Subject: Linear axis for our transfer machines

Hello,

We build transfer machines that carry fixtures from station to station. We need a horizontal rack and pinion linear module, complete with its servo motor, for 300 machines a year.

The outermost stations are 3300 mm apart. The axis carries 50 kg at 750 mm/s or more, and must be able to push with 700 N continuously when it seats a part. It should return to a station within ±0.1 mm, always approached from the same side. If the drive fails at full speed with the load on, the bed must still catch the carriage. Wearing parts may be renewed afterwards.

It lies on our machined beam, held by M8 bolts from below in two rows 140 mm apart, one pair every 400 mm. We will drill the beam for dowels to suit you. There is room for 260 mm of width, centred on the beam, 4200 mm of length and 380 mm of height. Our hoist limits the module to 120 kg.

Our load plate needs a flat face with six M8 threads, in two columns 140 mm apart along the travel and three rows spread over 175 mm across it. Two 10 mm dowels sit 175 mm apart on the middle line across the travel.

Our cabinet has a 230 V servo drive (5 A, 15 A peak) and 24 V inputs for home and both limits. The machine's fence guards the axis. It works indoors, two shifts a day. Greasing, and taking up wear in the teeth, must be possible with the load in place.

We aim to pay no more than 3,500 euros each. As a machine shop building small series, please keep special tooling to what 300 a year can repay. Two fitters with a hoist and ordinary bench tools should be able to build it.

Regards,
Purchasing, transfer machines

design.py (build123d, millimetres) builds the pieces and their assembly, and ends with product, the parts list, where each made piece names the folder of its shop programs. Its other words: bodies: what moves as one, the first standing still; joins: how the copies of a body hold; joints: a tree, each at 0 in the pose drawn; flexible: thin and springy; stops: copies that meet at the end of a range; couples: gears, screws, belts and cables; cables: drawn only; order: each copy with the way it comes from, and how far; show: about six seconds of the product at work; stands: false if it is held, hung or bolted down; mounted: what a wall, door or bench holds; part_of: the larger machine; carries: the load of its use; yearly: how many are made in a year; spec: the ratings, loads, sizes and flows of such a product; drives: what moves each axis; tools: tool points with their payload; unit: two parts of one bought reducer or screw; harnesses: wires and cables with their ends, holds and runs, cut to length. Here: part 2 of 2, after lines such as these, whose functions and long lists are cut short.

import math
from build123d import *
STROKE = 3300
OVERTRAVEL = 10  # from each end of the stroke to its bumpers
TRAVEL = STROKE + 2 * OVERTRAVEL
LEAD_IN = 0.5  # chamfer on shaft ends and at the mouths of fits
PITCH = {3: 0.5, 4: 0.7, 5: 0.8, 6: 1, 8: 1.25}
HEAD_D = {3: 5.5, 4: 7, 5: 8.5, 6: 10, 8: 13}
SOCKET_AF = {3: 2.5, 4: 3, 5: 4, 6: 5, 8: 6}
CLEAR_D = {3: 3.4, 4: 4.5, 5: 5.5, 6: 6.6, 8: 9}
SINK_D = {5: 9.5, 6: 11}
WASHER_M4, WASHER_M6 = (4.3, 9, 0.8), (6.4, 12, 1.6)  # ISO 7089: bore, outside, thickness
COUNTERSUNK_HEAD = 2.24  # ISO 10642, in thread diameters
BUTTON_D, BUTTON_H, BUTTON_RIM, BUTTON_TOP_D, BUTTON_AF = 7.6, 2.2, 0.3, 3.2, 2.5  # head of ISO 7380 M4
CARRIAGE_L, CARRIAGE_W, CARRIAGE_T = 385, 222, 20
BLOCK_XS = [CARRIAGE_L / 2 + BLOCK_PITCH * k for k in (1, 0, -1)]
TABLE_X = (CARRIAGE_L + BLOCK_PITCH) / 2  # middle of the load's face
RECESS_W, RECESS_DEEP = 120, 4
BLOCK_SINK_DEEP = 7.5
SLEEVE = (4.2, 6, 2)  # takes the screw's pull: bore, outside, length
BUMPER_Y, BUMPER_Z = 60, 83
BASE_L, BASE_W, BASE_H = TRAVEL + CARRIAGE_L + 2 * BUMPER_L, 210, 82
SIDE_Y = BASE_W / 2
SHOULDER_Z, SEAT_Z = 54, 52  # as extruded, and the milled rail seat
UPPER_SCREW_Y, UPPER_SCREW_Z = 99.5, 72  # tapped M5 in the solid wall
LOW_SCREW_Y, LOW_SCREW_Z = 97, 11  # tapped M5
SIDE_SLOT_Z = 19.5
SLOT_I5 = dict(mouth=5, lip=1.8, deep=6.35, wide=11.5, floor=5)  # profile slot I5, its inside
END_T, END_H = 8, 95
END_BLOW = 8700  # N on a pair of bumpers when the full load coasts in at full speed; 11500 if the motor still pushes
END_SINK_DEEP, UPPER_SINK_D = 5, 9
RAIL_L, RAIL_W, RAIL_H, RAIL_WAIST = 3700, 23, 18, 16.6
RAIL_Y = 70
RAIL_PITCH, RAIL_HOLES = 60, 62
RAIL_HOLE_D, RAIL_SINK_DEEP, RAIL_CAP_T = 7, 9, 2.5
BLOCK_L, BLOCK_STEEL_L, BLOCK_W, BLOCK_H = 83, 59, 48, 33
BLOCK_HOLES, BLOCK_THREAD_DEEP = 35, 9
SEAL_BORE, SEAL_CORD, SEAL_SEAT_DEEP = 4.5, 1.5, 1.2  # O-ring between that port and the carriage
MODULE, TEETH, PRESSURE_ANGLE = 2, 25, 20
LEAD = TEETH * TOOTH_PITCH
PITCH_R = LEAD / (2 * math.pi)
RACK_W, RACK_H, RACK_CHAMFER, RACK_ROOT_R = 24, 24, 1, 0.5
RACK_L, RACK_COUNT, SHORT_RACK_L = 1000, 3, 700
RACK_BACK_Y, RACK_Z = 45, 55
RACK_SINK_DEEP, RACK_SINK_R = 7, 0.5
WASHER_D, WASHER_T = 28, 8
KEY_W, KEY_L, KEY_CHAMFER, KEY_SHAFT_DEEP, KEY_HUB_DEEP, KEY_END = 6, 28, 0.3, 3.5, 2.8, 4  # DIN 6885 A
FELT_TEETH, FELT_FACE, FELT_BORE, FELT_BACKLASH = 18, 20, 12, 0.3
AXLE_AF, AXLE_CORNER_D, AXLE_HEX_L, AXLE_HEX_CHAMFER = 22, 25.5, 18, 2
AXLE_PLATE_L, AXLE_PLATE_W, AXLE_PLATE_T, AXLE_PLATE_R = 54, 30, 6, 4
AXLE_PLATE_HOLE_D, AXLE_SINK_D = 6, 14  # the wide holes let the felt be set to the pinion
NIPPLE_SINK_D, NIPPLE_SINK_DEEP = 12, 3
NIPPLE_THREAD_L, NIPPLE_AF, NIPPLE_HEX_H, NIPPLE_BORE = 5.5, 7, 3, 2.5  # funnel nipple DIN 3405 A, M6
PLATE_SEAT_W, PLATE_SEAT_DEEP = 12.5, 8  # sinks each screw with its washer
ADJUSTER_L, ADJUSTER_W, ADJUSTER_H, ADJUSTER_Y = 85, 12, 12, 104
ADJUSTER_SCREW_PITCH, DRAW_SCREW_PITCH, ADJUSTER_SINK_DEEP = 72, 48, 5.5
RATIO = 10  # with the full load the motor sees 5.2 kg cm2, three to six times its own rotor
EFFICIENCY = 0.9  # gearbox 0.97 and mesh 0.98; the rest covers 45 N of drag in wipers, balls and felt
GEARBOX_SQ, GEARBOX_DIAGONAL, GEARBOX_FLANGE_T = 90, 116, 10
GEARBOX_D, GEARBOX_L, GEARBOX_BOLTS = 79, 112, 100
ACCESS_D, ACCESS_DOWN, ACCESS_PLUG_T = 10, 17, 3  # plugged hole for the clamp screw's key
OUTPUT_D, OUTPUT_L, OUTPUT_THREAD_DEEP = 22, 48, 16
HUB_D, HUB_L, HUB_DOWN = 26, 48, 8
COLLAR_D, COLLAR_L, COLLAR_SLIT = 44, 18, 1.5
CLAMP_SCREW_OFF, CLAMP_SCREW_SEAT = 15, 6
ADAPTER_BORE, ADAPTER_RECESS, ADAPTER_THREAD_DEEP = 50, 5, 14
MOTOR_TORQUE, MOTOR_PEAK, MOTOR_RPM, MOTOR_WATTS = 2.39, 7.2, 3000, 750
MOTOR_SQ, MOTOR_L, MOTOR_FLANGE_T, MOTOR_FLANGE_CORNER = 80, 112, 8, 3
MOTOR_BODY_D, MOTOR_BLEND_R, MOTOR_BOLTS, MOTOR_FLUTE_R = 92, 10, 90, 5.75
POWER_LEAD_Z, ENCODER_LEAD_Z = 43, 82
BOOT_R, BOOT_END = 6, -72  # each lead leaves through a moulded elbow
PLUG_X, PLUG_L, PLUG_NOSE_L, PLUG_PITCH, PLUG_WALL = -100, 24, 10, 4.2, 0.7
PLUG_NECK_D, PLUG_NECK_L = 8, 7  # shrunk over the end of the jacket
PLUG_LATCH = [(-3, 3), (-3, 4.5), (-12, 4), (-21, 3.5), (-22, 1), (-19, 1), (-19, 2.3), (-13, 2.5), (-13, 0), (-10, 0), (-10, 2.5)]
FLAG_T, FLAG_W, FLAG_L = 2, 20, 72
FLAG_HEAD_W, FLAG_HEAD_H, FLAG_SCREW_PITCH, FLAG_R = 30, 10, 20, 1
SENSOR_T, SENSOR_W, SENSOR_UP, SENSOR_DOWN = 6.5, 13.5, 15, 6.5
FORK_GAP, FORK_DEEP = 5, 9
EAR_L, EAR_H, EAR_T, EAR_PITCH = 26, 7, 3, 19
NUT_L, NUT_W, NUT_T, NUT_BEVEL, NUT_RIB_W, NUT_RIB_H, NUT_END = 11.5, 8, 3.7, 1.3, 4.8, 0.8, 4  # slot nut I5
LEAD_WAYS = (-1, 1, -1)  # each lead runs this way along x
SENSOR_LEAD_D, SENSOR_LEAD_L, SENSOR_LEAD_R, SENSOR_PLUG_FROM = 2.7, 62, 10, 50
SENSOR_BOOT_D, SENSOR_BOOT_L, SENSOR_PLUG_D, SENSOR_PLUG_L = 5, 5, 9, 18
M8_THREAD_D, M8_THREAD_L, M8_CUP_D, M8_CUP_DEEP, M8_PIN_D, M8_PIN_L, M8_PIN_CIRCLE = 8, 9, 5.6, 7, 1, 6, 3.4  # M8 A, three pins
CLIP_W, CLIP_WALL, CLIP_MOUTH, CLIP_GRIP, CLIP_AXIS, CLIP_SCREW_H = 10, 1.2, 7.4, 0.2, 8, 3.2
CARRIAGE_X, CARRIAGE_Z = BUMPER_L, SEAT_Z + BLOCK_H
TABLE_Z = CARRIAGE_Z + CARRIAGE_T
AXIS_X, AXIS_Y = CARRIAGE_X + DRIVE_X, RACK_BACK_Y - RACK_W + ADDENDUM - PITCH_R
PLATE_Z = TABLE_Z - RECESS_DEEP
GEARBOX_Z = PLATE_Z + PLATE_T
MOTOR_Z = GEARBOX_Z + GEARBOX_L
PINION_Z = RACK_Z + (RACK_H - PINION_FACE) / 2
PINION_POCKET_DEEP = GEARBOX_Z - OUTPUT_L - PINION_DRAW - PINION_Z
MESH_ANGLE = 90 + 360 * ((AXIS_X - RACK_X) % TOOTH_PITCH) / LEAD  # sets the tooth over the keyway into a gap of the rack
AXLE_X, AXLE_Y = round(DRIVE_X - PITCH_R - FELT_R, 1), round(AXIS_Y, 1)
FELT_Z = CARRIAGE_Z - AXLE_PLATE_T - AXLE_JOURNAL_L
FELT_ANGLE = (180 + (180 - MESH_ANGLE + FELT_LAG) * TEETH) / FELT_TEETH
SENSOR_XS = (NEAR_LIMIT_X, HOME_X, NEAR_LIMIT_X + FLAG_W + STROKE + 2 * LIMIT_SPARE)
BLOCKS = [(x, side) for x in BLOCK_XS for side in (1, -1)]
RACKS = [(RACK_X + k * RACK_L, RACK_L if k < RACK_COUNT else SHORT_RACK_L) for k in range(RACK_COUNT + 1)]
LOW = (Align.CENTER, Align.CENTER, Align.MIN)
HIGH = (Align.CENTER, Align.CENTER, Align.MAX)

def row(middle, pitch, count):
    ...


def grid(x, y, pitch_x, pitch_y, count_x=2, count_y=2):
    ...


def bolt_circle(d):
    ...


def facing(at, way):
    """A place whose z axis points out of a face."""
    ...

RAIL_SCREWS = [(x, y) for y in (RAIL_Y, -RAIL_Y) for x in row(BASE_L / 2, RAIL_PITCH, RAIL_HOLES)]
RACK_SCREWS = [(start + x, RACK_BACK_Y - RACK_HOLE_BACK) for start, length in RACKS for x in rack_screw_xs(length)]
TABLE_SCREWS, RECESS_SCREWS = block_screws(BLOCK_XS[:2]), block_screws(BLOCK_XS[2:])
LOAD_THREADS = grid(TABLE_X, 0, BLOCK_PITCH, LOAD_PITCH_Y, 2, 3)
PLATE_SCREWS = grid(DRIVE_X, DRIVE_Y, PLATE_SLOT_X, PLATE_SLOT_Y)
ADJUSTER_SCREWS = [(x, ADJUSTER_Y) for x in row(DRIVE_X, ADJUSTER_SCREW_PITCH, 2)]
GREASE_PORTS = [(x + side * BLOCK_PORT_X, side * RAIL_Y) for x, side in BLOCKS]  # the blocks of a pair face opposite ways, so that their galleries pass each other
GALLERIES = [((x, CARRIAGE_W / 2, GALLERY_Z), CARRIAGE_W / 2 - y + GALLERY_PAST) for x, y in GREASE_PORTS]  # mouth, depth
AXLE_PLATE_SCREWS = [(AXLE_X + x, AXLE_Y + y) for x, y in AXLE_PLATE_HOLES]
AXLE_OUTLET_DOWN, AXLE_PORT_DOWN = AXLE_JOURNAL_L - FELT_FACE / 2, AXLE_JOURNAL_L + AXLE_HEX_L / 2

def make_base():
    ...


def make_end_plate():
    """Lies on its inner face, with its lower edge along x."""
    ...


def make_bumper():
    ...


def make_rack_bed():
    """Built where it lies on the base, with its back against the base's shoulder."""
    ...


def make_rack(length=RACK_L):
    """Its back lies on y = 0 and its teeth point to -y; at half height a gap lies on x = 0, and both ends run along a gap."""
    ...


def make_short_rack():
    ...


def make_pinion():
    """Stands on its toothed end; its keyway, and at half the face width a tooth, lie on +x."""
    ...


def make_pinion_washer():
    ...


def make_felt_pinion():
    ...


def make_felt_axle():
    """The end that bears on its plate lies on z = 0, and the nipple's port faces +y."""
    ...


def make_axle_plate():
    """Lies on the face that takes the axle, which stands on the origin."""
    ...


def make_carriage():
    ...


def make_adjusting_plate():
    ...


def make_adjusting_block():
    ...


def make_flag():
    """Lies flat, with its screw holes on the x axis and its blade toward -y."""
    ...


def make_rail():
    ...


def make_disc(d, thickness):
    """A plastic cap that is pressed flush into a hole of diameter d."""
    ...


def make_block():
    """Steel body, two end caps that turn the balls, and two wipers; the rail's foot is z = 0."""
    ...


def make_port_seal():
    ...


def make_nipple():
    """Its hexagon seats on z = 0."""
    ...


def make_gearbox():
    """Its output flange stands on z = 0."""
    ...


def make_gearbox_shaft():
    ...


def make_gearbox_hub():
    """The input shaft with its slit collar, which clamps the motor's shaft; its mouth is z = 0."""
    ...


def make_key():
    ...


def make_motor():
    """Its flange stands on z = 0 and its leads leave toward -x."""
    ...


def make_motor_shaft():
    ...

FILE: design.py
def make_motor_plug(columns):
    """A two-row crimp housing with a latch; its back lies on the origin and the contacts point to -x."""
    width, height, back = columns * PLUG_PITCH + 2 * PLUG_WALL, 2 * (PLUG_PITCH + PLUG_WALL), PLUG_L - PLUG_NOSE_L
    with BuildPart() as plug:
        Box(back, width, height, align=(Align.MAX, Align.CENTER, Align.CENTER))
        with BuildSketch(Plane.YZ):
            Circle(PLUG_NECK_D / 2)
        extrude(amount=PLUG_NECK_L)
        with BuildSketch(Plane.YZ.offset(-back)):
            with GridLocations(PLUG_PITCH, PLUG_PITCH, columns, 2):
                Rectangle(PLUG_PITCH - PLUG_WALL / 2, PLUG_PITCH - PLUG_WALL / 2)
                Circle(PLUG_PITCH / 4, mode=Mode.SUBTRACT)
        extrude(amount=-PLUG_NOSE_L)
        with BuildSketch(Plane.XZ):
            with Locations((0, height / 2)):
                Polygon(*PLUG_LATCH, align=None)
        extrude(amount=PLUG_PITCH / 2, both=True)
    return plug.part


def make_sensor():
    """A T-shaped optical fork; its back lies on y = 0, its screws on the x axis."""
    with BuildPart() as sensor:
        with Locations((0, 0, -SENSOR_DOWN)):
            Box(SENSOR_T, SENSOR_W, SENSOR_DOWN + SENSOR_UP, align=(Align.CENTER, Align.MAX, Align.MIN))
        with Locations((0, -SENSOR_W / 2, SENSOR_UP)):
            Box(SENSOR_T, FORK_GAP, FORK_DEEP, align=HIGH, mode=Mode.SUBTRACT)
        with BuildSketch(Plane.XZ):
            SlotOverall(EAR_L, EAR_H)
            with GridLocations(EAR_PITCH, 0, 2, 1):
                Circle(CLEAR_D[3] / 2, mode=Mode.SUBTRACT)
        extrude(amount=EAR_T)
    return sensor.part


def make_slot_nut():
    """Its shoulders lie on z = 0 and its long end points to +x."""
    with BuildPart() as nut:
        with Locations((NUT_L / 2 - NUT_END, 0, 0)):
            Box(NUT_L, NUT_W, NUT_T, align=HIGH)
            chamfer(nut.edges().filter_by(Axis.X).group_by(Axis.Z)[0], NUT_BEVEL)
            Box(NUT_L, NUT_RIB_W, NUT_RIB_H, align=LOW)
        Hole(3 / 2)
    return nut.part


def make_plug_clip():
    """Stands on z = 0; the plug lies along x, and springs its jaws apart on the way in."""
    bore, head = (SENSOR_PLUG_D - CLIP_GRIP) / 2, COUNTERSUNK_HEAD * 3 / 2
    with BuildPart() as clip:
        with BuildSketch(Plane.YZ):
            Rectangle(CLIP_W, CLIP_AXIS - bore + CLIP_WALL / 2, align=(Align.CENTER, Align.MIN))
            with Locations((0, CLIP_AXIS)):
                Circle(bore + CLIP_WALL)
                Circle(bore, mode=Mode.SUBTRACT)
                Rectangle(CLIP_MOUTH, SENSOR_PLUG_D, align=(Align.CENTER, Align.MIN), mode=Mode.SUBTRACT)
        extrude(amount=CLIP_W / 2, both=True)
        with Locations((0, 0, CLIP_SCREW_H)):
            CounterSinkHole(CLEAR_D[3] / 2, head, counter_sink_angle=90)
    return clip.part


def make_sensor_plug():
    """The lead enters at the origin and the pins point to +z."""
    shoulder = SENSOR_BOOT_L + SENSOR_PLUG_L
    with BuildPart() as plug:
        with Locations((0, 0, SENSOR_BOOT_L)):
            Cylinder(SENSOR_PLUG_D / 2, SENSOR_PLUG_L, align=LOW)
        chamfer(plug.edges().group_by(Axis.Z)[0], 2 * LEAD_IN)
        Cylinder(SENSOR_BOOT_D / 2, SENSOR_BOOT_L, align=LOW)
        with Locations((0, 0, shoulder)):  # M8 x 1, for the union nut of the host's lead
            Cylinder(M8_THREAD_D / 2, M8_THREAD_L, align=LOW)
        chamfer(plug.edges().group_by(Axis.Z)[-1], LEAD_IN)
        with Locations((0, 0, shoulder + M8_THREAD_L - M8_CUP_DEEP)):
            Cylinder(M8_CUP_D / 2, M8_CUP_DEEP, align=LOW, mode=Mode.SUBTRACT)
            with PolarLocations(M8_PIN_CIRCLE / 2, 3):
                Cylinder(M8_PIN_D / 2, M8_PIN_L, align=LOW)
    return plug.part


def make_cap_screw(d, length):
    with BuildPart() as screw:
        Cylinder(HEAD_D[d] / 2, d, align=LOW)
        Cylinder(d / 2, length, align=HIGH)
        chamfer(screw.edges().group_by(Axis.Z)[0] + screw.edges().group_by(Axis.Z)[-1], d / 10)
        with BuildSketch(Plane.XY.offset(d)):
            RegularPolygon(SOCKET_AF[d] / 2, 6, major_radius=False)
        extrude(amount=-0.55 * d, mode=Mode.SUBTRACT)
    return screw.part


def make_countersunk_screw(d, length):
    head = COUNTERSUNK_HEAD * d / 2
    with BuildPart() as screw:
        Cylinder(d / 2, length, align=HIGH)
        chamfer(screw.edges().group_by(Axis.Z)[0], d / 10)
        Cone(d / 2, head, head - d / 2, align=HIGH)
        with BuildSketch():
            RegularPolygon(d / 3, 6, major_radius=False)
        extrude(amount=-0.4 * d, mode=Mode.SUBTRACT)
    return screw.part


def make_button_screw(length):
    with BuildPart() as screw:
        with BuildSketch(Plane.XZ):
            with BuildLine():
                Polyline((BUTTON_TOP_D / 2, BUTTON_H), (0, BUTTON_H), (0, 0), (BUTTON_D / 2, 0), (BUTTON_D / 2, BUTTON_RIM))
                RadiusArc((BUTTON_D / 2, BUTTON_RIM), (BUTTON_TOP_D / 2, BUTTON_H), -BUTTON_D / 2)
            make_face()
        revolve(axis=Axis.Z)
        Cylinder(4 / 2, length, align=HIGH)
        chamfer(screw.edges().group_by(Axis.Z)[0], 4 / 10)
        with BuildSketch(Plane.XY.offset(BUTTON_H)):
            RegularPolygon(BUTTON_AF / 2, 6, major_radius=False)
        extrude(amount=-0.6 * BUTTON_H, mode=Mode.SUBTRACT)
    return screw.part


def make_washer(bore, outside, thickness):
    with BuildPart() as washer:
        Cylinder(outside / 2, thickness, align=LOW)
        Hole(bore / 2)
    return washer.part


if __name__ == "__main__":
    rail, rail_cap, block, nipple, rack = make_rail(), make_disc(SINK_D[6], RAIL_CAP_T), make_block(), make_nipple(), make_rack()
    end_plate, bumper, sensor, slot_nut, plug_clip, sensor_plug = make_end_plate(), make_bumper(), make_sensor(), make_slot_nut(), make_plug_clip(), make_sensor_plug()
    port_seal, sleeve, washer_m4, washer_m6 = make_port_seal(), make_washer(*SLEEVE), make_washer(*WASHER_M4), make_washer(*WASHER_M6)
    screw = {size: make_cap_screw(*size) for size in ((3, 8), (5, 16), (5, 30), (5, 50), (6, 16), (6, 20), (6, 70))}
    bumper_screw, clip_screw = make_button_screw(10), make_countersunk_screw(3, 8)

    on_carriage = Pos(CARRIAGE_X, 0, CARRIAGE_Z)
    on_gearbox, on_motor = Pos(AXIS_X, AXIS_Y, GEARBOX_Z), Pos(AXIS_X, AXIS_Y, MOTOR_Z)
    in_mesh = Rot(0, 0, MESH_ANGLE)
    on_shaft, on_pinion = on_gearbox * in_mesh, Pos(AXIS_X, AXIS_Y, PINION_Z) * in_mesh
    on_ends = [Plane((0, 0, 0), (0, -1, 0), (-1, 0, 0)).location, Plane((BASE_L, 0, 0), (0, 1, 0), (1, 0, 0)).location]
    on_bumpers = [end * Pos(y, BUMPER_Z, 0) * Rot(180, 0, 0) for end in on_ends for y in (BUMPER_Y, -BUMPER_Y)]
    on_flag = on_carriage * Pos(TABLE_X, -CARRIAGE_W / 2, CARRIAGE_T / 2) * Rot(90, 0, 0)
    on_ears = [Pos(x, -SIDE_Y, SIDE_SLOT_Z) * Rot(90, 0, turn) * Pos(-EAR_PITCH / 2, 0, 0) for x in SENSOR_XS for turn in (0, 180)]
    on_plugs = [facing((x + way * SENSOR_PLUG_FROM, -SIDE_Y - CLIP_AXIS, SIDE_SLOT_Z), (way, 0, 0)) for x, way in zip(SENSOR_XS, LEAD_WAYS)]
    on_clips = [Pos(x + way * (SENSOR_PLUG_FROM + SENSOR_BOOT_L + SENSOR_PLUG_L / 2), -SIDE_Y, SIDE_SLOT_Z) * Rot(90, 0, 0) for x, way in zip(SENSOR_XS, LEAD_WAYS)]
    on_axle = on_carriage * Pos(AXLE_X, AXLE_Y, -AXLE_PLATE_T)
    on_nipples = [*[on_carriage * facing(mouth, (0, 1, 0)) * Pos(0, 0, -NIPPLE_SINK_DEEP) for mouth, _ in GALLERIES], on_axle * facing((-AXLE_AF / 2, 0, -AXLE_PORT_DOWN), (-1, 0, 0))]

    assembly = Compound(children=[
        Location() * make_base(),  # Base-1
        Location() * make_rack_bed(),  # Rack bed-1
        *[Pos(x, RACK_BACK_Y, RACK_Z) * rack for x, _ in RACKS[:-1]],  # Rack
        Pos(RACKS[-1][0], RACK_BACK_Y, RACK_Z) * make_short_rack(),  # Short rack-1
        *[Pos(x, y, RACK_Z + RACK_H - RACK_SINK_DEEP) * screw[6, 70] for x, y in RACK_SCREWS],  # Rack screw
        *[Pos(BASE_L / 2, y, SEAT_Z) * rail for y in (RAIL_Y, -RAIL_Y)],  # Rail
        *[Pos(x, y, SEAT_Z + RAIL_H - RAIL_SINK_DEEP) * screw[6, 20] for x, y in RAIL_SCREWS],  # Rail screw
        *[Pos(x, y, SEAT_Z + RAIL_H) * rail_cap for x, y in RAIL_SCREWS],  # Rail cap
        *[Plane((CARRIAGE_X + x, side * RAIL_Y, SEAT_Z), (side, 0, 0), (0, 0, 1)).location * block for x, side in BLOCKS],  # Guide block
        *[on_carriage * Pos(x, y, -SEAL_SEAT_DEEP / 2) * port_seal for x, y in GREASE_PORTS],  # Port seal
        *[end * end_plate for end in on_ends],  # End plate
        *[end * Pos(y, UPPER_SCREW_Z, END_T - END_SINK_DEEP) * screw[5, 50] for end in on_ends for y in (UPPER_SCREW_Y, -UPPER_SCREW_Y)],  # Upper end screw
        *[end * Pos(y, LOW_SCREW_Z, END_T - END_SINK_DEEP) * screw[5, 16] for end in on_ends for y in (LOW_SCREW_Y, -LOW_SCREW_Y)],  # Lower end screw
        *[place * bumper for place in on_bumpers],  # Bumper
        *[place * sleeve for place in on_bumpers],  # Bumper sleeve
        *[place * Pos(0, 0, SLEEVE[2]) * washer_m4 for place in on_bumpers],  # Bumper washer
        *[place * Pos(0, 0, SLEEVE[2] + WASHER_M4[2]) * bumper_screw for place in on_bumpers],  # Bumper screw
        on_carriage * make_carriage(),  # Carriage-1
        *[on_carriage * Pos(x, y, CARRIAGE_T - BLOCK_SINK_DEEP) * screw[6, 20] for x, y in TABLE_SCREWS],  # Block screw
        *[on_carriage * Pos(x, y, CARRIAGE_T - RECESS_DEEP - BLOCK_SINK_DEEP) * screw[6, 16] for x, y in RECESS_SCREWS],  # Short block screw
        *[place * nipple for place in on_nipples],  # Grease nipple
        on_axle * make_axle_plate(),  # Axle plate-1
        *[on_carriage * facing((x, y, -AXLE_PLATE_T), (0, 0, -1)) * screw[5, 16] for x, y in AXLE_PLATE_SCREWS],  # Axle plate screw
        on_axle * Rot(0, 0, 90) * make_felt_axle(),  # Felt axle-1
        on_axle * Pos(0, 0, AXLE_PLATE_T - (AXLE_SINK_D - COUNTERSUNK_HEAD * 6) / 2) * make_countersunk_screw(6, 12),  # Axle screw-1
        Pos(CARRIAGE_X + AXLE_X, AXLE_Y, FELT_Z) * Rot(0, 0, FELT_ANGLE) * make_felt_pinion(),  # Felt pinion-1
        Pos(AXIS_X, ADJUSTER_Y, PLATE_Z) * make_adjusting_block(),  # Adjusting block-1
        *[Pos(CARRIAGE_X + x, y, PLATE_Z + ADJUSTER_H - ADJUSTER_SINK_DEEP) * screw[5, 16] for x, y in ADJUSTER_SCREWS],  # Adjusting block screw
        *[facing((x, ADJUSTER_Y + ADJUSTER_W / 2 - ADJUSTER_SINK_DEEP, PLATE_Z + ADJUSTER_H / 2), (0, 1, 0)) * screw[5, 30] for x in row(AXIS_X, DRAW_SCREW_PITCH, 2)],  # Draw screw
        Pos(AXIS_X, AXIS_Y, PLATE_Z) * make_adjusting_plate(),  # Adjusting plate-1
        *[Pos(CARRIAGE_X + x, y, GEARBOX_Z - PLATE_SEAT_DEEP) * washer_m6 for x, y in PLATE_SCREWS],  # Plate washer
        *[Pos(CARRIAGE_X + x, y, GEARBOX_Z - PLATE_SEAT_DEEP + WASHER_M6[2]) * screw[6, 16] for x, y in PLATE_SCREWS],  # Plate screw
        on_gearbox * make_gearbox(),  # Gearbox-1
        on_shaft * make_gearbox_shaft(),  # Gearbox shaft-1
        on_motor * Pos(0, 0, -HUB_DOWN) * make_gearbox_hub(),  # Gearbox hub-1
        on_motor * facing((CLAMP_SCREW_SEAT, CLAMP_SCREW_OFF, -ACCESS_DOWN), (1, 0, 0)) * screw[5, 16],  # Clamp screw-1
        on_motor * facing((MOTOR_SQ / 2, CLAMP_SCREW_OFF, -ACCESS_DOWN), (1, 0, 0)) * make_disc(ACCESS_D, ACCESS_PLUG_T),  # Access cap-1
        *[on_gearbox * Pos(x, y, GEARBOX_FLANGE_T) * screw[6, 20] for x, y in bolt_circle(GEARBOX_BOLTS)],  # Gearbox screw
        on_shaft * Pos(OUTPUT_D / 2 - KEY_SHAFT_DEEP, 0, KEY_END + KEY_L / 2 - OUTPUT_L) * Rot(0, 90, 0) * make_key(),  # Key-1
        on_pinion * make_pinion(),  # Pinion-1
        on_pinion * Pos(0, 0, PINION_POCKET_DEEP - WASHER_T) * make_pinion_washer(),  # Pinion washer-1
        on_pinion * facing((0, 0, PINION_POCKET_DEEP - WASHER_T), (0, 0, -1)) * make_cap_screw(8, 20),  # Pinion screw-1
        on_motor * make_motor(),  # Motor-1
        on_motor * make_motor_shaft(),  # Motor shaft-1
        *[on_motor * Pos(x, y, MOTOR_FLANGE_T) * screw[6, 20] for x, y in bolt_circle(MOTOR_BOLTS)],  # Motor screw
        on_motor * Pos(PLUG_X, 0, POWER_LEAD_Z) * make_motor_plug(2),  # Power plug-1
        on_motor * Pos(PLUG_X, 0, ENCODER_LEAD_Z) * make_motor_plug(3),  # Encoder plug-1
        on_flag * make_flag(),  # Flag-1
        *[on_flag * Pos(x, 0, FLAG_T) * screw[3, 8] for x in row(0, FLAG_SCREW_PITCH, 2)],  # Flag screw
        *[Pos(x, -SIDE_Y, SIDE_SLOT_Z) * sensor for x in SENSOR_XS],  # Fork sensor
        *[place * Pos(0, 0, -SLOT_I5["lip"]) * slot_nut for place in on_ears + on_clips],  # Slot nut
        *[place * Pos(0, 0, EAR_T) * screw[3, 8] for place in on_ears],  # Sensor screw
        *[place * plug_clip for place in on_clips],  # Plug clip
        *[place * Pos(0, 0, CLIP_SCREW_H) * clip_screw for place in on_clips],  # Clip screw
        *[place * sensor_plug for place in on_plugs],  # Sensor plug
    ])


def copies(name, count, first=1):
    return [f"{name}-{k}" for k in range(first, first + count)]


def thread(d, start, end, male=False):
    return {"male": male, "d": d, "pitch": PITCH[d], "from": list(start), "to": list(end)}


def put(names, way, travel):
    return {"put": names, "from": list(way), "travel": travel}


def at_motor(x, z):
    return [AXIS_X + x, AXIS_Y, MOTOR_Z + z]


def end_steps(k, out):
    """An end plate gets its bumpers on the bench, then goes onto the base."""
    inward, first = (-out, 0, 0), 2 * k - 1
    return [{"group": f"end {k}", "steps": [{"put": [f"End plate-{k}"]}, *[put(copies(name, 2, first), inward, 30) for name in ("Bumper", "Bumper sleeve", "Bumper washer", "Bumper screw")]]},
            put([f"@end {k}"], (out, 0, 0), 60),
            put(copies("Upper end screw", 2, first) + copies("Lower end screw", 2, first), (out, 0, 0), 60)]


def rack_steps():
    """From the far end on, each segment is clamped to the shoulder, set to the one before by a mating rack laid across their joint, and screwed down."""
    steps = []
    for name, (start, length) in zip([*copies("Rack", RACK_COUNT), "Short rack-1"], RACKS):
        screws = [f"Rack screw-{k}" for k, (x, _) in enumerate(RACK_SCREWS, 1) if start < x < start + length]
        steps = [put([name], UP, 40), put(screws, UP, 90), *steps]
    return steps


def sensor_lead(k, name, net):
    x, y, way, foot = SENSOR_XS[k - 1], -SIDE_Y - CLIP_AXIS, LEAD_WAYS[k - 1], SIDE_SLOT_Z - SENSOR_DOWN
    return {"name": name,
            "ends": {"sensor": {"on": f"Fork sensor-{k}", "by": "lead", "at": [x, y, foot], "out": [0, 0, -1]},
                     "plug": {"on": f"Sensor plug-{k}", "drawn": f"Sensor plug-{k}", "by": "M8 3", "at": [x + way * SENSOR_PLUG_FROM, y, SIDE_SLOT_Z], "out": [-way, 0, 0]}},
            "runs": [["sensor", SENSOR_LEAD_L, [x + way * SENSOR_LEAD_R, y, foot - SENSOR_LEAD_R], "plug"]],
            "cables": [{"kind": "3x0.09 cable", "d": SENSOR_LEAD_D, "from": "sensor", "to": "plug",
                        "cores": [["+24V", "1", "1", "brown", 0.035], ["0V", "2", "3", "blue", 0.035], [net, "3", "4", "black", 0.01]]}]}


UP, DOWN, NEAR, FAR, FRONT, BACK = (0, 0, 1), (0, 0, -1), (-1, 0, 0), (1, 0, 0), (0, -1, 0), (0, 1, 0)
KEY_WAY = (math.cos(math.radians(MESH_ANGLE)), math.sin(math.radians(MESH_ANGLE)), 0)
THRUST_PER_NM = RATIO * EFFICIENCY * 1000 / PITCH_R
PAYLOAD_KG = 60
MOTOR = "AC servo motor 80 flange, 230 V 750 W, 3000 rpm, with encoder and flying leads"
GEARBOX = "planetary servo gearbox 90, ratio 10, 100 N m, shaft 22, with the adapter for an 80 flange motor and a shrunk-on pinion, module 2, 25 teeth, left-handed, 26 wide"
RACK = "helical rack, module 2, right-handed, 24 x 24, induction hardened and ground, drilled for M6 every 125"

product = {
    "name": "Rack and pinion linear module",
    "yearly": 300,
    "pieces": {
        "Base": {"folder": "base", "material": "aluminium 6063-T6", "finish": "#f06cd0 anodised aluminium"},
        "End plate": {"folder": "end_plate", "material": "structural steel S355", "finish": "#32e864 paint"},
        "Bumper": {"folder": "bumper", "material": "rubber PU", "finish": "#f00a78 rubber"},
        "Rack bed": {"folder": "rack_bed", "material": "aluminium 6063-T6", "finish": "#f06cd0 anodised aluminium"},
        "Carriage": {"folder": "carriage", "material": "aluminium 6061-T6", "finish": "#55eef5 anodised aluminium",
                     "threads": [thread(8, (x, y, CARRIAGE_T), (x, y, 0)) for x, y in LOAD_THREADS]},
        "Adjusting plate": {"folder": "adjusting_plate", "material": "aluminium 6061-T6", "finish": "#d2d6ee anodised aluminium"},
        "Adjusting block": {"folder": "adjusting_block", "material": "aluminium 6061-T6", "finish": "#d2d6ee anodised aluminium"},
        "Felt axle": {"folder": "felt_axle", "material": "free-cutting steel 11SMnPb30", "finish": "blackened steel"},
        "Axle plate": {"folder": "axle_plate", "material": "mild steel S235", "finish": "blackened steel"},
        "Flag": {"folder": "flag", "material": "spring steel", "finish": "#e8506e paint"},
        "Rack": {"bought": f"{RACK}, {RACK_L} long", "material": "steel C45", "finish": "blackened steel", "grams": 4000},
        "Short rack": {"bought": f"{RACK}, {SHORT_RACK_L} long", "material": "steel C45", "finish": "blackened steel", "grams": 2800},
        "Rail": {"bought": "profile rail 25, low series 23 x 18, 3700 long", "material": "bearing steel", "finish": "ground steel", "grams": 9880},
        "Guide block": {"bought": "ball carriage for profile rail 25, low square series, greased from the top, 16 kN", "material": "bearing steel", "finish": "ground steel", "grams": 410,
                        "threads": [thread(6, (x, y, BLOCK_H), (x, y, BLOCK_H - BLOCK_THREAD_DEEP)) for x, y in grid(0, 0, BLOCK_HOLES, BLOCK_HOLES)]},
        "Port seal": {"bought": "ORING 4.5x1.5", "material": "rubber NBR"},
        "Rail cap": {"bought": "rail hole cap 11 for M6", "material": "acetal (POM)", "finish": "grey plastic", "grams": 0.3},
        "Grease nipple": {"bought": "funnel grease nipple M6, DIN 3405 A, straight", "material": "zinc steel", "finish": "zinc steel", "grams": 1.9,
                          "threads": [thread(6, (0, 0, -NIPPLE_THREAD_L), (0, 0, 0), male=True)]},
        "Felt pinion": {"bought": "felt lubricating pinion, module 2, 18 teeth, right-handed, 20 wide, bore 12", "material": "felt", "finish": "#e6dcc0 felt", "grams": 10},
        "Bumper sleeve": {"bought": "steel round spacer M4 x 2, plain, bore 4.2, outside 6", "material": "mild steel", "finish": "zinc steel", "grams": 0.23},

        "Gearbox": {"bought": GEARBOX, "material": "steel and aluminium", "finish": "#f0f0e0 paint", "grams": 2886,
                    "threads": [thread(6, (x, y, GEARBOX_L), (x, y, GEARBOX_L - ADAPTER_THREAD_DEEP)) for x, y in bolt_circle(MOTOR_BOLTS)]},
        "Gearbox shaft": {"bought": GEARBOX, "material": "alloy steel 42CrMo4", "finish": "steel", "grams": 290, "threads": [thread(8, (0, 0, -OUTPUT_L), (0, 0, OUTPUT_THREAD_DEEP - OUTPUT_L))]},
        "Gearbox hub": {"bought": GEARBOX, "material": "steel", "finish": "steel", "grams": 222,
                        "threads": [thread(5, (-COLLAR_SLIT / 2, CLAMP_SCREW_OFF, HUB_DOWN - ACCESS_DOWN), (-HUB_D / 2, CLAMP_SCREW_OFF, HUB_DOWN - ACCESS_DOWN))]},
        "Access cap": {"bought": "flush plastic cap 10, as supplied with the gearbox", "material": "PA6", "finish": "black plastic", "grams": 0.3},
        "Pinion": {"bought": GEARBOX, "material": "nitriding steel 31CrMoV9", "finish": "blackened steel", "grams": 519},
        "Pinion washer": {"bought": GEARBOX, "material": "steel C45", "finish": "blackened steel", "grams": 34.5},
        "Key": {"bought": "parallel key DIN6885 A 6 x 6 x 28, steel C45", "material": "steel C45", "finish": "bright steel", "grams": 7.5},  # comes fitted under the pinion
        "Motor": {"bought": MOTOR, "material": "aluminium and steel", "finish": "#7c7c76 paint", "grams": 2088},
        "Motor shaft": {"bought": MOTOR, "material": "steel C45", "finish": "steel", "grams": 312},
        "Power plug": {"bought": "crimp plug 2 x 2, pitch 4.2, 600 V 9 A", "material": "PA6", "finish": "#4a4a46 plastic", "grams": 3},
        "Encoder plug": {"bought": "crimp plug 2 x 3, pitch 4.2, 600 V 9 A", "material": "PA6", "finish": "#4a4a46 plastic", "grams": 4},
        "Fork sensor": {"bought": "optical fork sensor, T shape, gap 5, PNP 24 V, light-on, with lead", "material": "PBT-GF30", "finish": "black plastic", "grams": 4},
        "Sensor plug": {"bought": "moulded cable plug M8 A, 3 pins, straight, 60 V 3 A", "material": "TPU and brass", "finish": "black plastic", "grams": 4},
        "Plug clip": {"bought": "nylon snap clip 9 mm, 10 wide, for a countersunk M3", "material": "PA6", "finish": "black plastic", "grams": 0.6, "flexible": True},
        "Slot nut": {"bought": "T-slot nut for profile, slot 5, M3, steel", "material": "mild steel", "finish": "zinc steel", "grams": 2.6,
                     "threads": [thread(3, (0, 0, NUT_RIB_H), (0, 0, -NUT_T))]},
        # Cap screws are of class 8.8; screws that touch no plastic are set in medium thread locker
        "Rack screw": {"bought": "ISO4762 M6x70"},  # 9 N m
        "Rail screw": {"bought": "ISO4762 M6x20"},
        "Upper end screw": {"bought": "ISO4762 M5x50"},  # class 12.9, 4 N m
        "Lower end screw": {"bought": "ISO4762 M5x16"},  # class 12.9, 4 N m
        "Bumper washer": {"bought": "ISO7089 M4"},
        "Bumper screw": {"bought": "ISO7380 M4x10"},
        "Block screw": {"bought": "ISO4762 M6x20"},
        "Short block screw": {"bought": "ISO4762 M6x16"},
        "Axle plate screw": {"bought": "ISO4762 M5x16"},
        "Axle screw": {"bought": "ISO10642 M6x12"},  # set in thread sealant
        "Adjusting block screw": {"bought": "ISO4762 M5x16"},
        "Draw screw": {"bought": "ISO4762 M5x30"},
        "Plate washer": {"bought": "ISO7089 M6"},
        "Plate screw": {"bought": "ISO4762 M6x16"},  # 9 N m
        "Gearbox screw": {"bought": "ISO4762 M6x20"},
        "Clamp screw": {"bought": "ISO4762 M5x16"},
        "Pinion screw": {"bought": "ISO4762 M8x20"},  # 10 N m, comes fitted with the pinion
        "Motor screw": {"bought": "ISO4762 M6x20"},
        "Flag screw": {"bought": "ISO4762 M3x8"},
        "Sensor screw": {"bought": "ISO4762 M3x8"},  # 0.15 N m, on the plastic ears
        "Clip screw": {"bought": "ISO10642 M3x8"},  # 0.15 N m
    },
    "bodies": {
        "frame": ["Base-1"],
        "carriage": ["Carriage-1", *copies("Guide block", 6), *copies("Block screw", 16), *copies("Short block screw", 8),
                     *copies("Port seal", 6), *copies("Grease nipple", 7), "Axle plate-1", *copies("Axle plate screw", 2), "Felt axle-1", "Axle screw-1",
                     "Adjusting block-1", *copies("Adjusting block screw", 2), *copies("Draw screw", 2), "Adjusting plate-1", *copies("Plate washer", 4), *copies("Plate screw", 4),
                     "Gearbox-1", "Access cap-1", *copies("Gearbox screw", 4), "Motor-1", *copies("Motor screw", 4), "Power plug-1", "Encoder plug-1",
                     "Flag-1", *copies("Flag screw", 2)],
        "pinion": ["Gearbox shaft-1", "Key-1", "Pinion-1", "Pinion washer-1", "Pinion screw-1"],
        "rotor": ["Motor shaft-1", "Gearbox hub-1", "Clamp screw-1"],
        "felt": ["Felt pinion-1"],
    },
    "joins": [
        *[[f"Rail cap-{k + 1}", f"Rail-{k // RAIL_HOLES + 1}", "press"] for k in range(len(RAIL_SCREWS))],
        *[[clip, plug, "clamp"] for clip, plug in zip(copies("Plug clip", 3), copies("Sensor plug", 3))],
        ["Gearbox shaft-1", "Pinion-1", "press"],
        ["Gearbox hub-1", "Motor shaft-1", "clamp"],
        ["Access cap-1", "Gearbox-1", "press"],
    ],
    "joints": [
        {"name": "travel", "type": "slide", "on": "frame", "moves": "carriage", "at": [CARRIAGE_X + BLOCK_XS[1], RAIL_Y, SEAT_Z + RAIL_H], "axis": [1, 0, 0], "range": [0, TRAVEL]},
        {"name": "pinion", "type": "hinge", "on": "carriage", "moves": "pinion", "at": [AXIS_X, AXIS_Y, GEARBOX_Z], "axis": [0, 0, 1]},
        {"name": "rotor", "type": "hinge", "on": "carriage", "moves": "rotor", "at": [AXIS_X, AXIS_Y, MOTOR_Z], "axis": [0, 0, 1]},
        {"name": "felt", "type": "hinge", "on": "carriage", "moves": "felt", "at": [CARRIAGE_X + AXLE_X, AXLE_Y, FELT_Z], "axis": [0, 0, 1]},
    ],
    # At each end both bumpers meet the carriage; one of them is named
    "stops": [{"joint": "travel", "at": 0, "between": ["Carriage-1", "Bumper-1"]}, {"joint": "travel", "at": TRAVEL, "between": ["Carriage-1", "Bumper-3"]}],
    "couples": [
        {"follows": "pinion", "drive": "travel", "ratio": 360 / LEAD, "between": ["Pinion-1", "Rack-1"]},  # it rolls on through all four segments
        {"follows": "rotor", "drive": "pinion", "ratio": RATIO, "between": ["Gearbox hub-1", "Gearbox shaft-1"], "unit": True},
        {"follows": "felt", "drive": "pinion", "ratio": -TEETH / FELT_TEETH, "between": ["Felt pinion-1", "Pinion-1"]},
    ],
    "drives": [{"joint": "travel", "by": ["Motor-1", "Motor shaft-1"], "rated": int(MOTOR_TORQUE * THRUST_PER_NM), "peak": int(MOTOR_PEAK * THRUST_PER_NM),
                "speed": int(MOTOR_RPM / 60 / RATIO * LEAD), "brake": False}],  # so the axis is for level use only
    "tools": [{"on": "Carriage-1", "at": [CARRIAGE_X + TABLE_X, 0, TABLE_Z], "payload_kg": PAYLOAD_KG}],
    "carries": [{"on": ["Carriage-1"], "newtons": 10 * PAYLOAD_KG}],
    "stands": False,
    "part_of": "gantry or transfer machine",  # whose fence guards the travel and the gaps at its ends
    "mounted": ["Base-1"],
    # Supplies, all from the host machine's cabinet, which also holds the breaker, the drive's overload trip and the emergency stop:
    #   servo drive, 3 x 230 V, 4 A (peak 12 A) and earth -> power plug -> motor lead -> the motor's windings and case
    #   servo drive, 5 V, 0.1 A and serial data -> encoder plug -> encoder lead -> encoder
    #   control supply, 24 V DC, 35 mA each -> sensor plugs -> leads -> forks, to the drive's inputs for near limit, home and far limit;
    #     a fork conducts while it is lit, so that a broken lead stops the axis as the flag does;
    #     at a limit the drive brakes with its peak torque, and from full speed with the full load the bumpers take the rest within 4
    # Fluid grease NLGI 00, from a hand gun with a pointed nozzle:
    #   six nipples -> galleries in the carriage -> port seals -> the ball circuits of each guide block, and out past its wipers
    #   the nipple on the felt's axle -> gallery -> felt -> pinion -> rack
    "harnesses": [
        {"name": "Motor lead",
         "ends": {"motor": {"on": "Motor-1", "by": "lead", "at": at_motor(BOOT_END, POWER_LEAD_Z), "out": [-1, 0, 0]},
                  "plug": {"on": "Power plug-1", "drawn": "Power plug-1", "by": "Mini-Fit 2x2", "at": at_motor(PLUG_X + PLUG_NECK_L, POWER_LEAD_Z), "out": [1, 0, 0], "row": [0, 1, 0]}},
         "runs": [["motor", BOOT_END - PLUG_X - PLUG_NECK_L, "plug"]],
         "cables": [{"kind": "grey 4x0.75 cable", "d": 6.4, "from": "motor", "to": "plug",
                     "cores": [["U", "1", "1", "red", 4], ["V", "2", "2", "white", 4], ["W", "3", "3", "black", 4], ["PE", "4", "4", "green-yellow", 0]]}]},
        {"name": "Encoder lead",
         "ends": {"encoder": {"on": "Motor-1", "by": "lead", "at": at_motor(BOOT_END, ENCODER_LEAD_Z), "out": [-1, 0, 0]},
                  "plug": {"on": "Encoder plug-1", "drawn": "Encoder plug-1", "by": "Mini-Fit 2x3", "at": at_motor(PLUG_X + PLUG_NECK_L, ENCODER_LEAD_Z), "out": [1, 0, 0], "row": [0, 1, 0]}},
         "runs": [["encoder", BOOT_END - PLUG_X - PLUG_NECK_L, "plug"]],
         "cables": [{"kind": "grey 4x0.2 screened cable", "d": 5.5, "from": "encoder", "to": "plug",
                     "cores": [["DATA+", "2", "2", "blue", 0.02], ["DATA-", "3", "3", "violet", 0.02], ["+5V", "4", "4", "white", 0.1], ["GND", "5", "5", "black", 0.1],
                               ["SHIELD", "6", "6", "screen", 0]]}]},
        sensor_lead(1, "Near limit lead", "LIMIT_NEAR"),
        sensor_lead(2, "Home lead", "HOME"),
        sensor_lead(3, "Far limit lead", "LIMIT_FAR"),
    ],
    "order": [
        {"put": ["Base-1"]},
        put(["Rack bed-1"], UP, 80),
        *rack_steps(),
        put(copies("Rail", 2), UP, 40),
        put(copies("Rail screw", len(RAIL_SCREWS)), UP, 50),  # first the master rail's, then the second rail's along a dial gauge
        put(copies("Rail cap", len(RAIL_SCREWS)), UP, 20),
        *[{"group": f"block {k}", "steps": [{"put": [f"Guide block-{k}"]}, put([f"Port seal-{k}"], UP, 10)]} for k in range(1, len(BLOCKS) + 1)],
        {"group": "carriage", "steps": [
            {"put": ["Carriage-1"]},
            put(copies("Grease nipple", 6), BACK, 15),
            *[put([f"@block {k + 1}"], DOWN, 20) for k in range(len(BLOCKS))],
            put(copies("Block screw", 16) + copies("Short block screw", 8), UP, 40)]},
        put(["@carriage"], NEAR, 420),  # it slides on with the blocks' screws loose, and they are tightened on the rails
        put(["Adjusting block-1"], UP, 20),
        put(copies("Adjusting block screw", 2), UP, 30),
        {"group": "gearbox", "steps": [  # its supplier builds this unit
            {"put": ["Gearbox-1", "Gearbox shaft-1", "Gearbox hub-1"]},
            put(["Key-1"], KEY_WAY, 20),
            put(["Pinion-1"], DOWN, 50),
            put(["Pinion washer-1"], DOWN, 20),
            put(["Pinion screw-1"], DOWN, 30)]},
        {"group": "drive", "steps": [
            {"put": ["Adjusting plate-1"]},
            put(["@gearbox"], UP, 80),  # its pinion passes through the plate's bore
            {"put": copies("Gearbox screw", 2), "path": [[0, 0, 25], [-70, 0, 0]]},
            {"put": copies("Gearbox screw", 2, 3), "path": [[0, 0, 25], [70, 0, 0]]}]},
        {"put": ["@drive"], "path": [[0, -5, 0], [0, 0, 110]]},
        *[put(copies(name, 4), UP, 30) for name in ("Plate washer", "Plate screw")],
        put(copies("Draw screw", 2), BACK, 40),  # they draw the pinion into mesh, and only then are the plate's screws tightened
        {"group": "lubricator", "steps": [
            {"put": ["Felt axle-1"]},
            put(["Grease nipple-7"], NEAR, 15),
            *[put([name], UP, 30) for name in ("Felt pinion-1", "Axle plate-1", "Axle screw-1")]]},
        put(["@lubricator"], NEAR, 80),
        *[{"put": [name], "path": [[0, 0, -20], [-60, 0, 0]]} for name in copies("Axle plate screw", 2)[::-1]],
        put(["Motor-1", "Motor shaft-1", "Power plug-1", "Encoder plug-1"], UP, 50),
        put(copies("Motor screw", 4), UP, 130),
        put(["Clamp screw-1"], FAR, 60),  # it comes in the gearbox's hub, and is only tightened here
        put(["Access cap-1"], FAR, 10),
        put(copies("Slot nut", 4) + copies("Slot nut", 2, 7), NEAR, 400),
        put(copies("Slot nut", 2, 5) + ["Slot nut-9"], FAR, 220),
        *end_steps(1, -1),
        *end_steps(2, 1),
        put(copies("Fork sensor", 3), FRONT, 20),
        put(copies("Sensor screw", 6), FRONT, 20),
        put(["Flag-1"], UP, 80),
        put(copies("Flag screw", 2), FRONT, 20),
        *[put(copies(name, 3), FRONT, 20) for name in ("Plug clip", "Clip screw", "Sensor plug")],
    ],
    "show": [{"move": {"travel": OVERTRAVEL + share * STROKE}, "seconds": 4.3} for share in (1, 0)],
    "spec": {
        "size": [3772, 230, 337],
        "grams": 107000,
        "volts": 230,
        "watts": MOTOR_WATTS,
        "work": [{"drive": "travel", "by": "motor", "out": "travel", "travel": STROKE, "newtons": 800, "rated": int(MOTOR_TORQUE * THRUST_PER_NM)}],
        "loads": [{"on": "Carriage-1", "newtons": 10 * PAYLOAD_KG, "way": [0, 0, -1], "at": [CARRIAGE_X + TABLE_X, 0, TABLE_Z]},
                  {"joint": "travel", "newtons": int(MOTOR_PEAK * THRUST_PER_NM)},
                  *[{"on": "End plate-2", "newtons": END_BLOW / 2, "way": list(FAR), "at": [BASE_L, y, BUMPER_Z]} for y in (BUMPER_Y, -BUMPER_Y)]],
        "mates": [["Base-1", "slot I8"], ["Base-1", "slot I5"], ["Base-1", "rail bed 25"], ["Carriage-1", "square block 25 table"],
                  ["Adjusting plate-1", "planetary square 90 mount"], ["Pinion-1", "keyed hub 22"], ["Gearbox-1", "servo 80 input"], ["Carriage-1", "M8"]],
    },
}
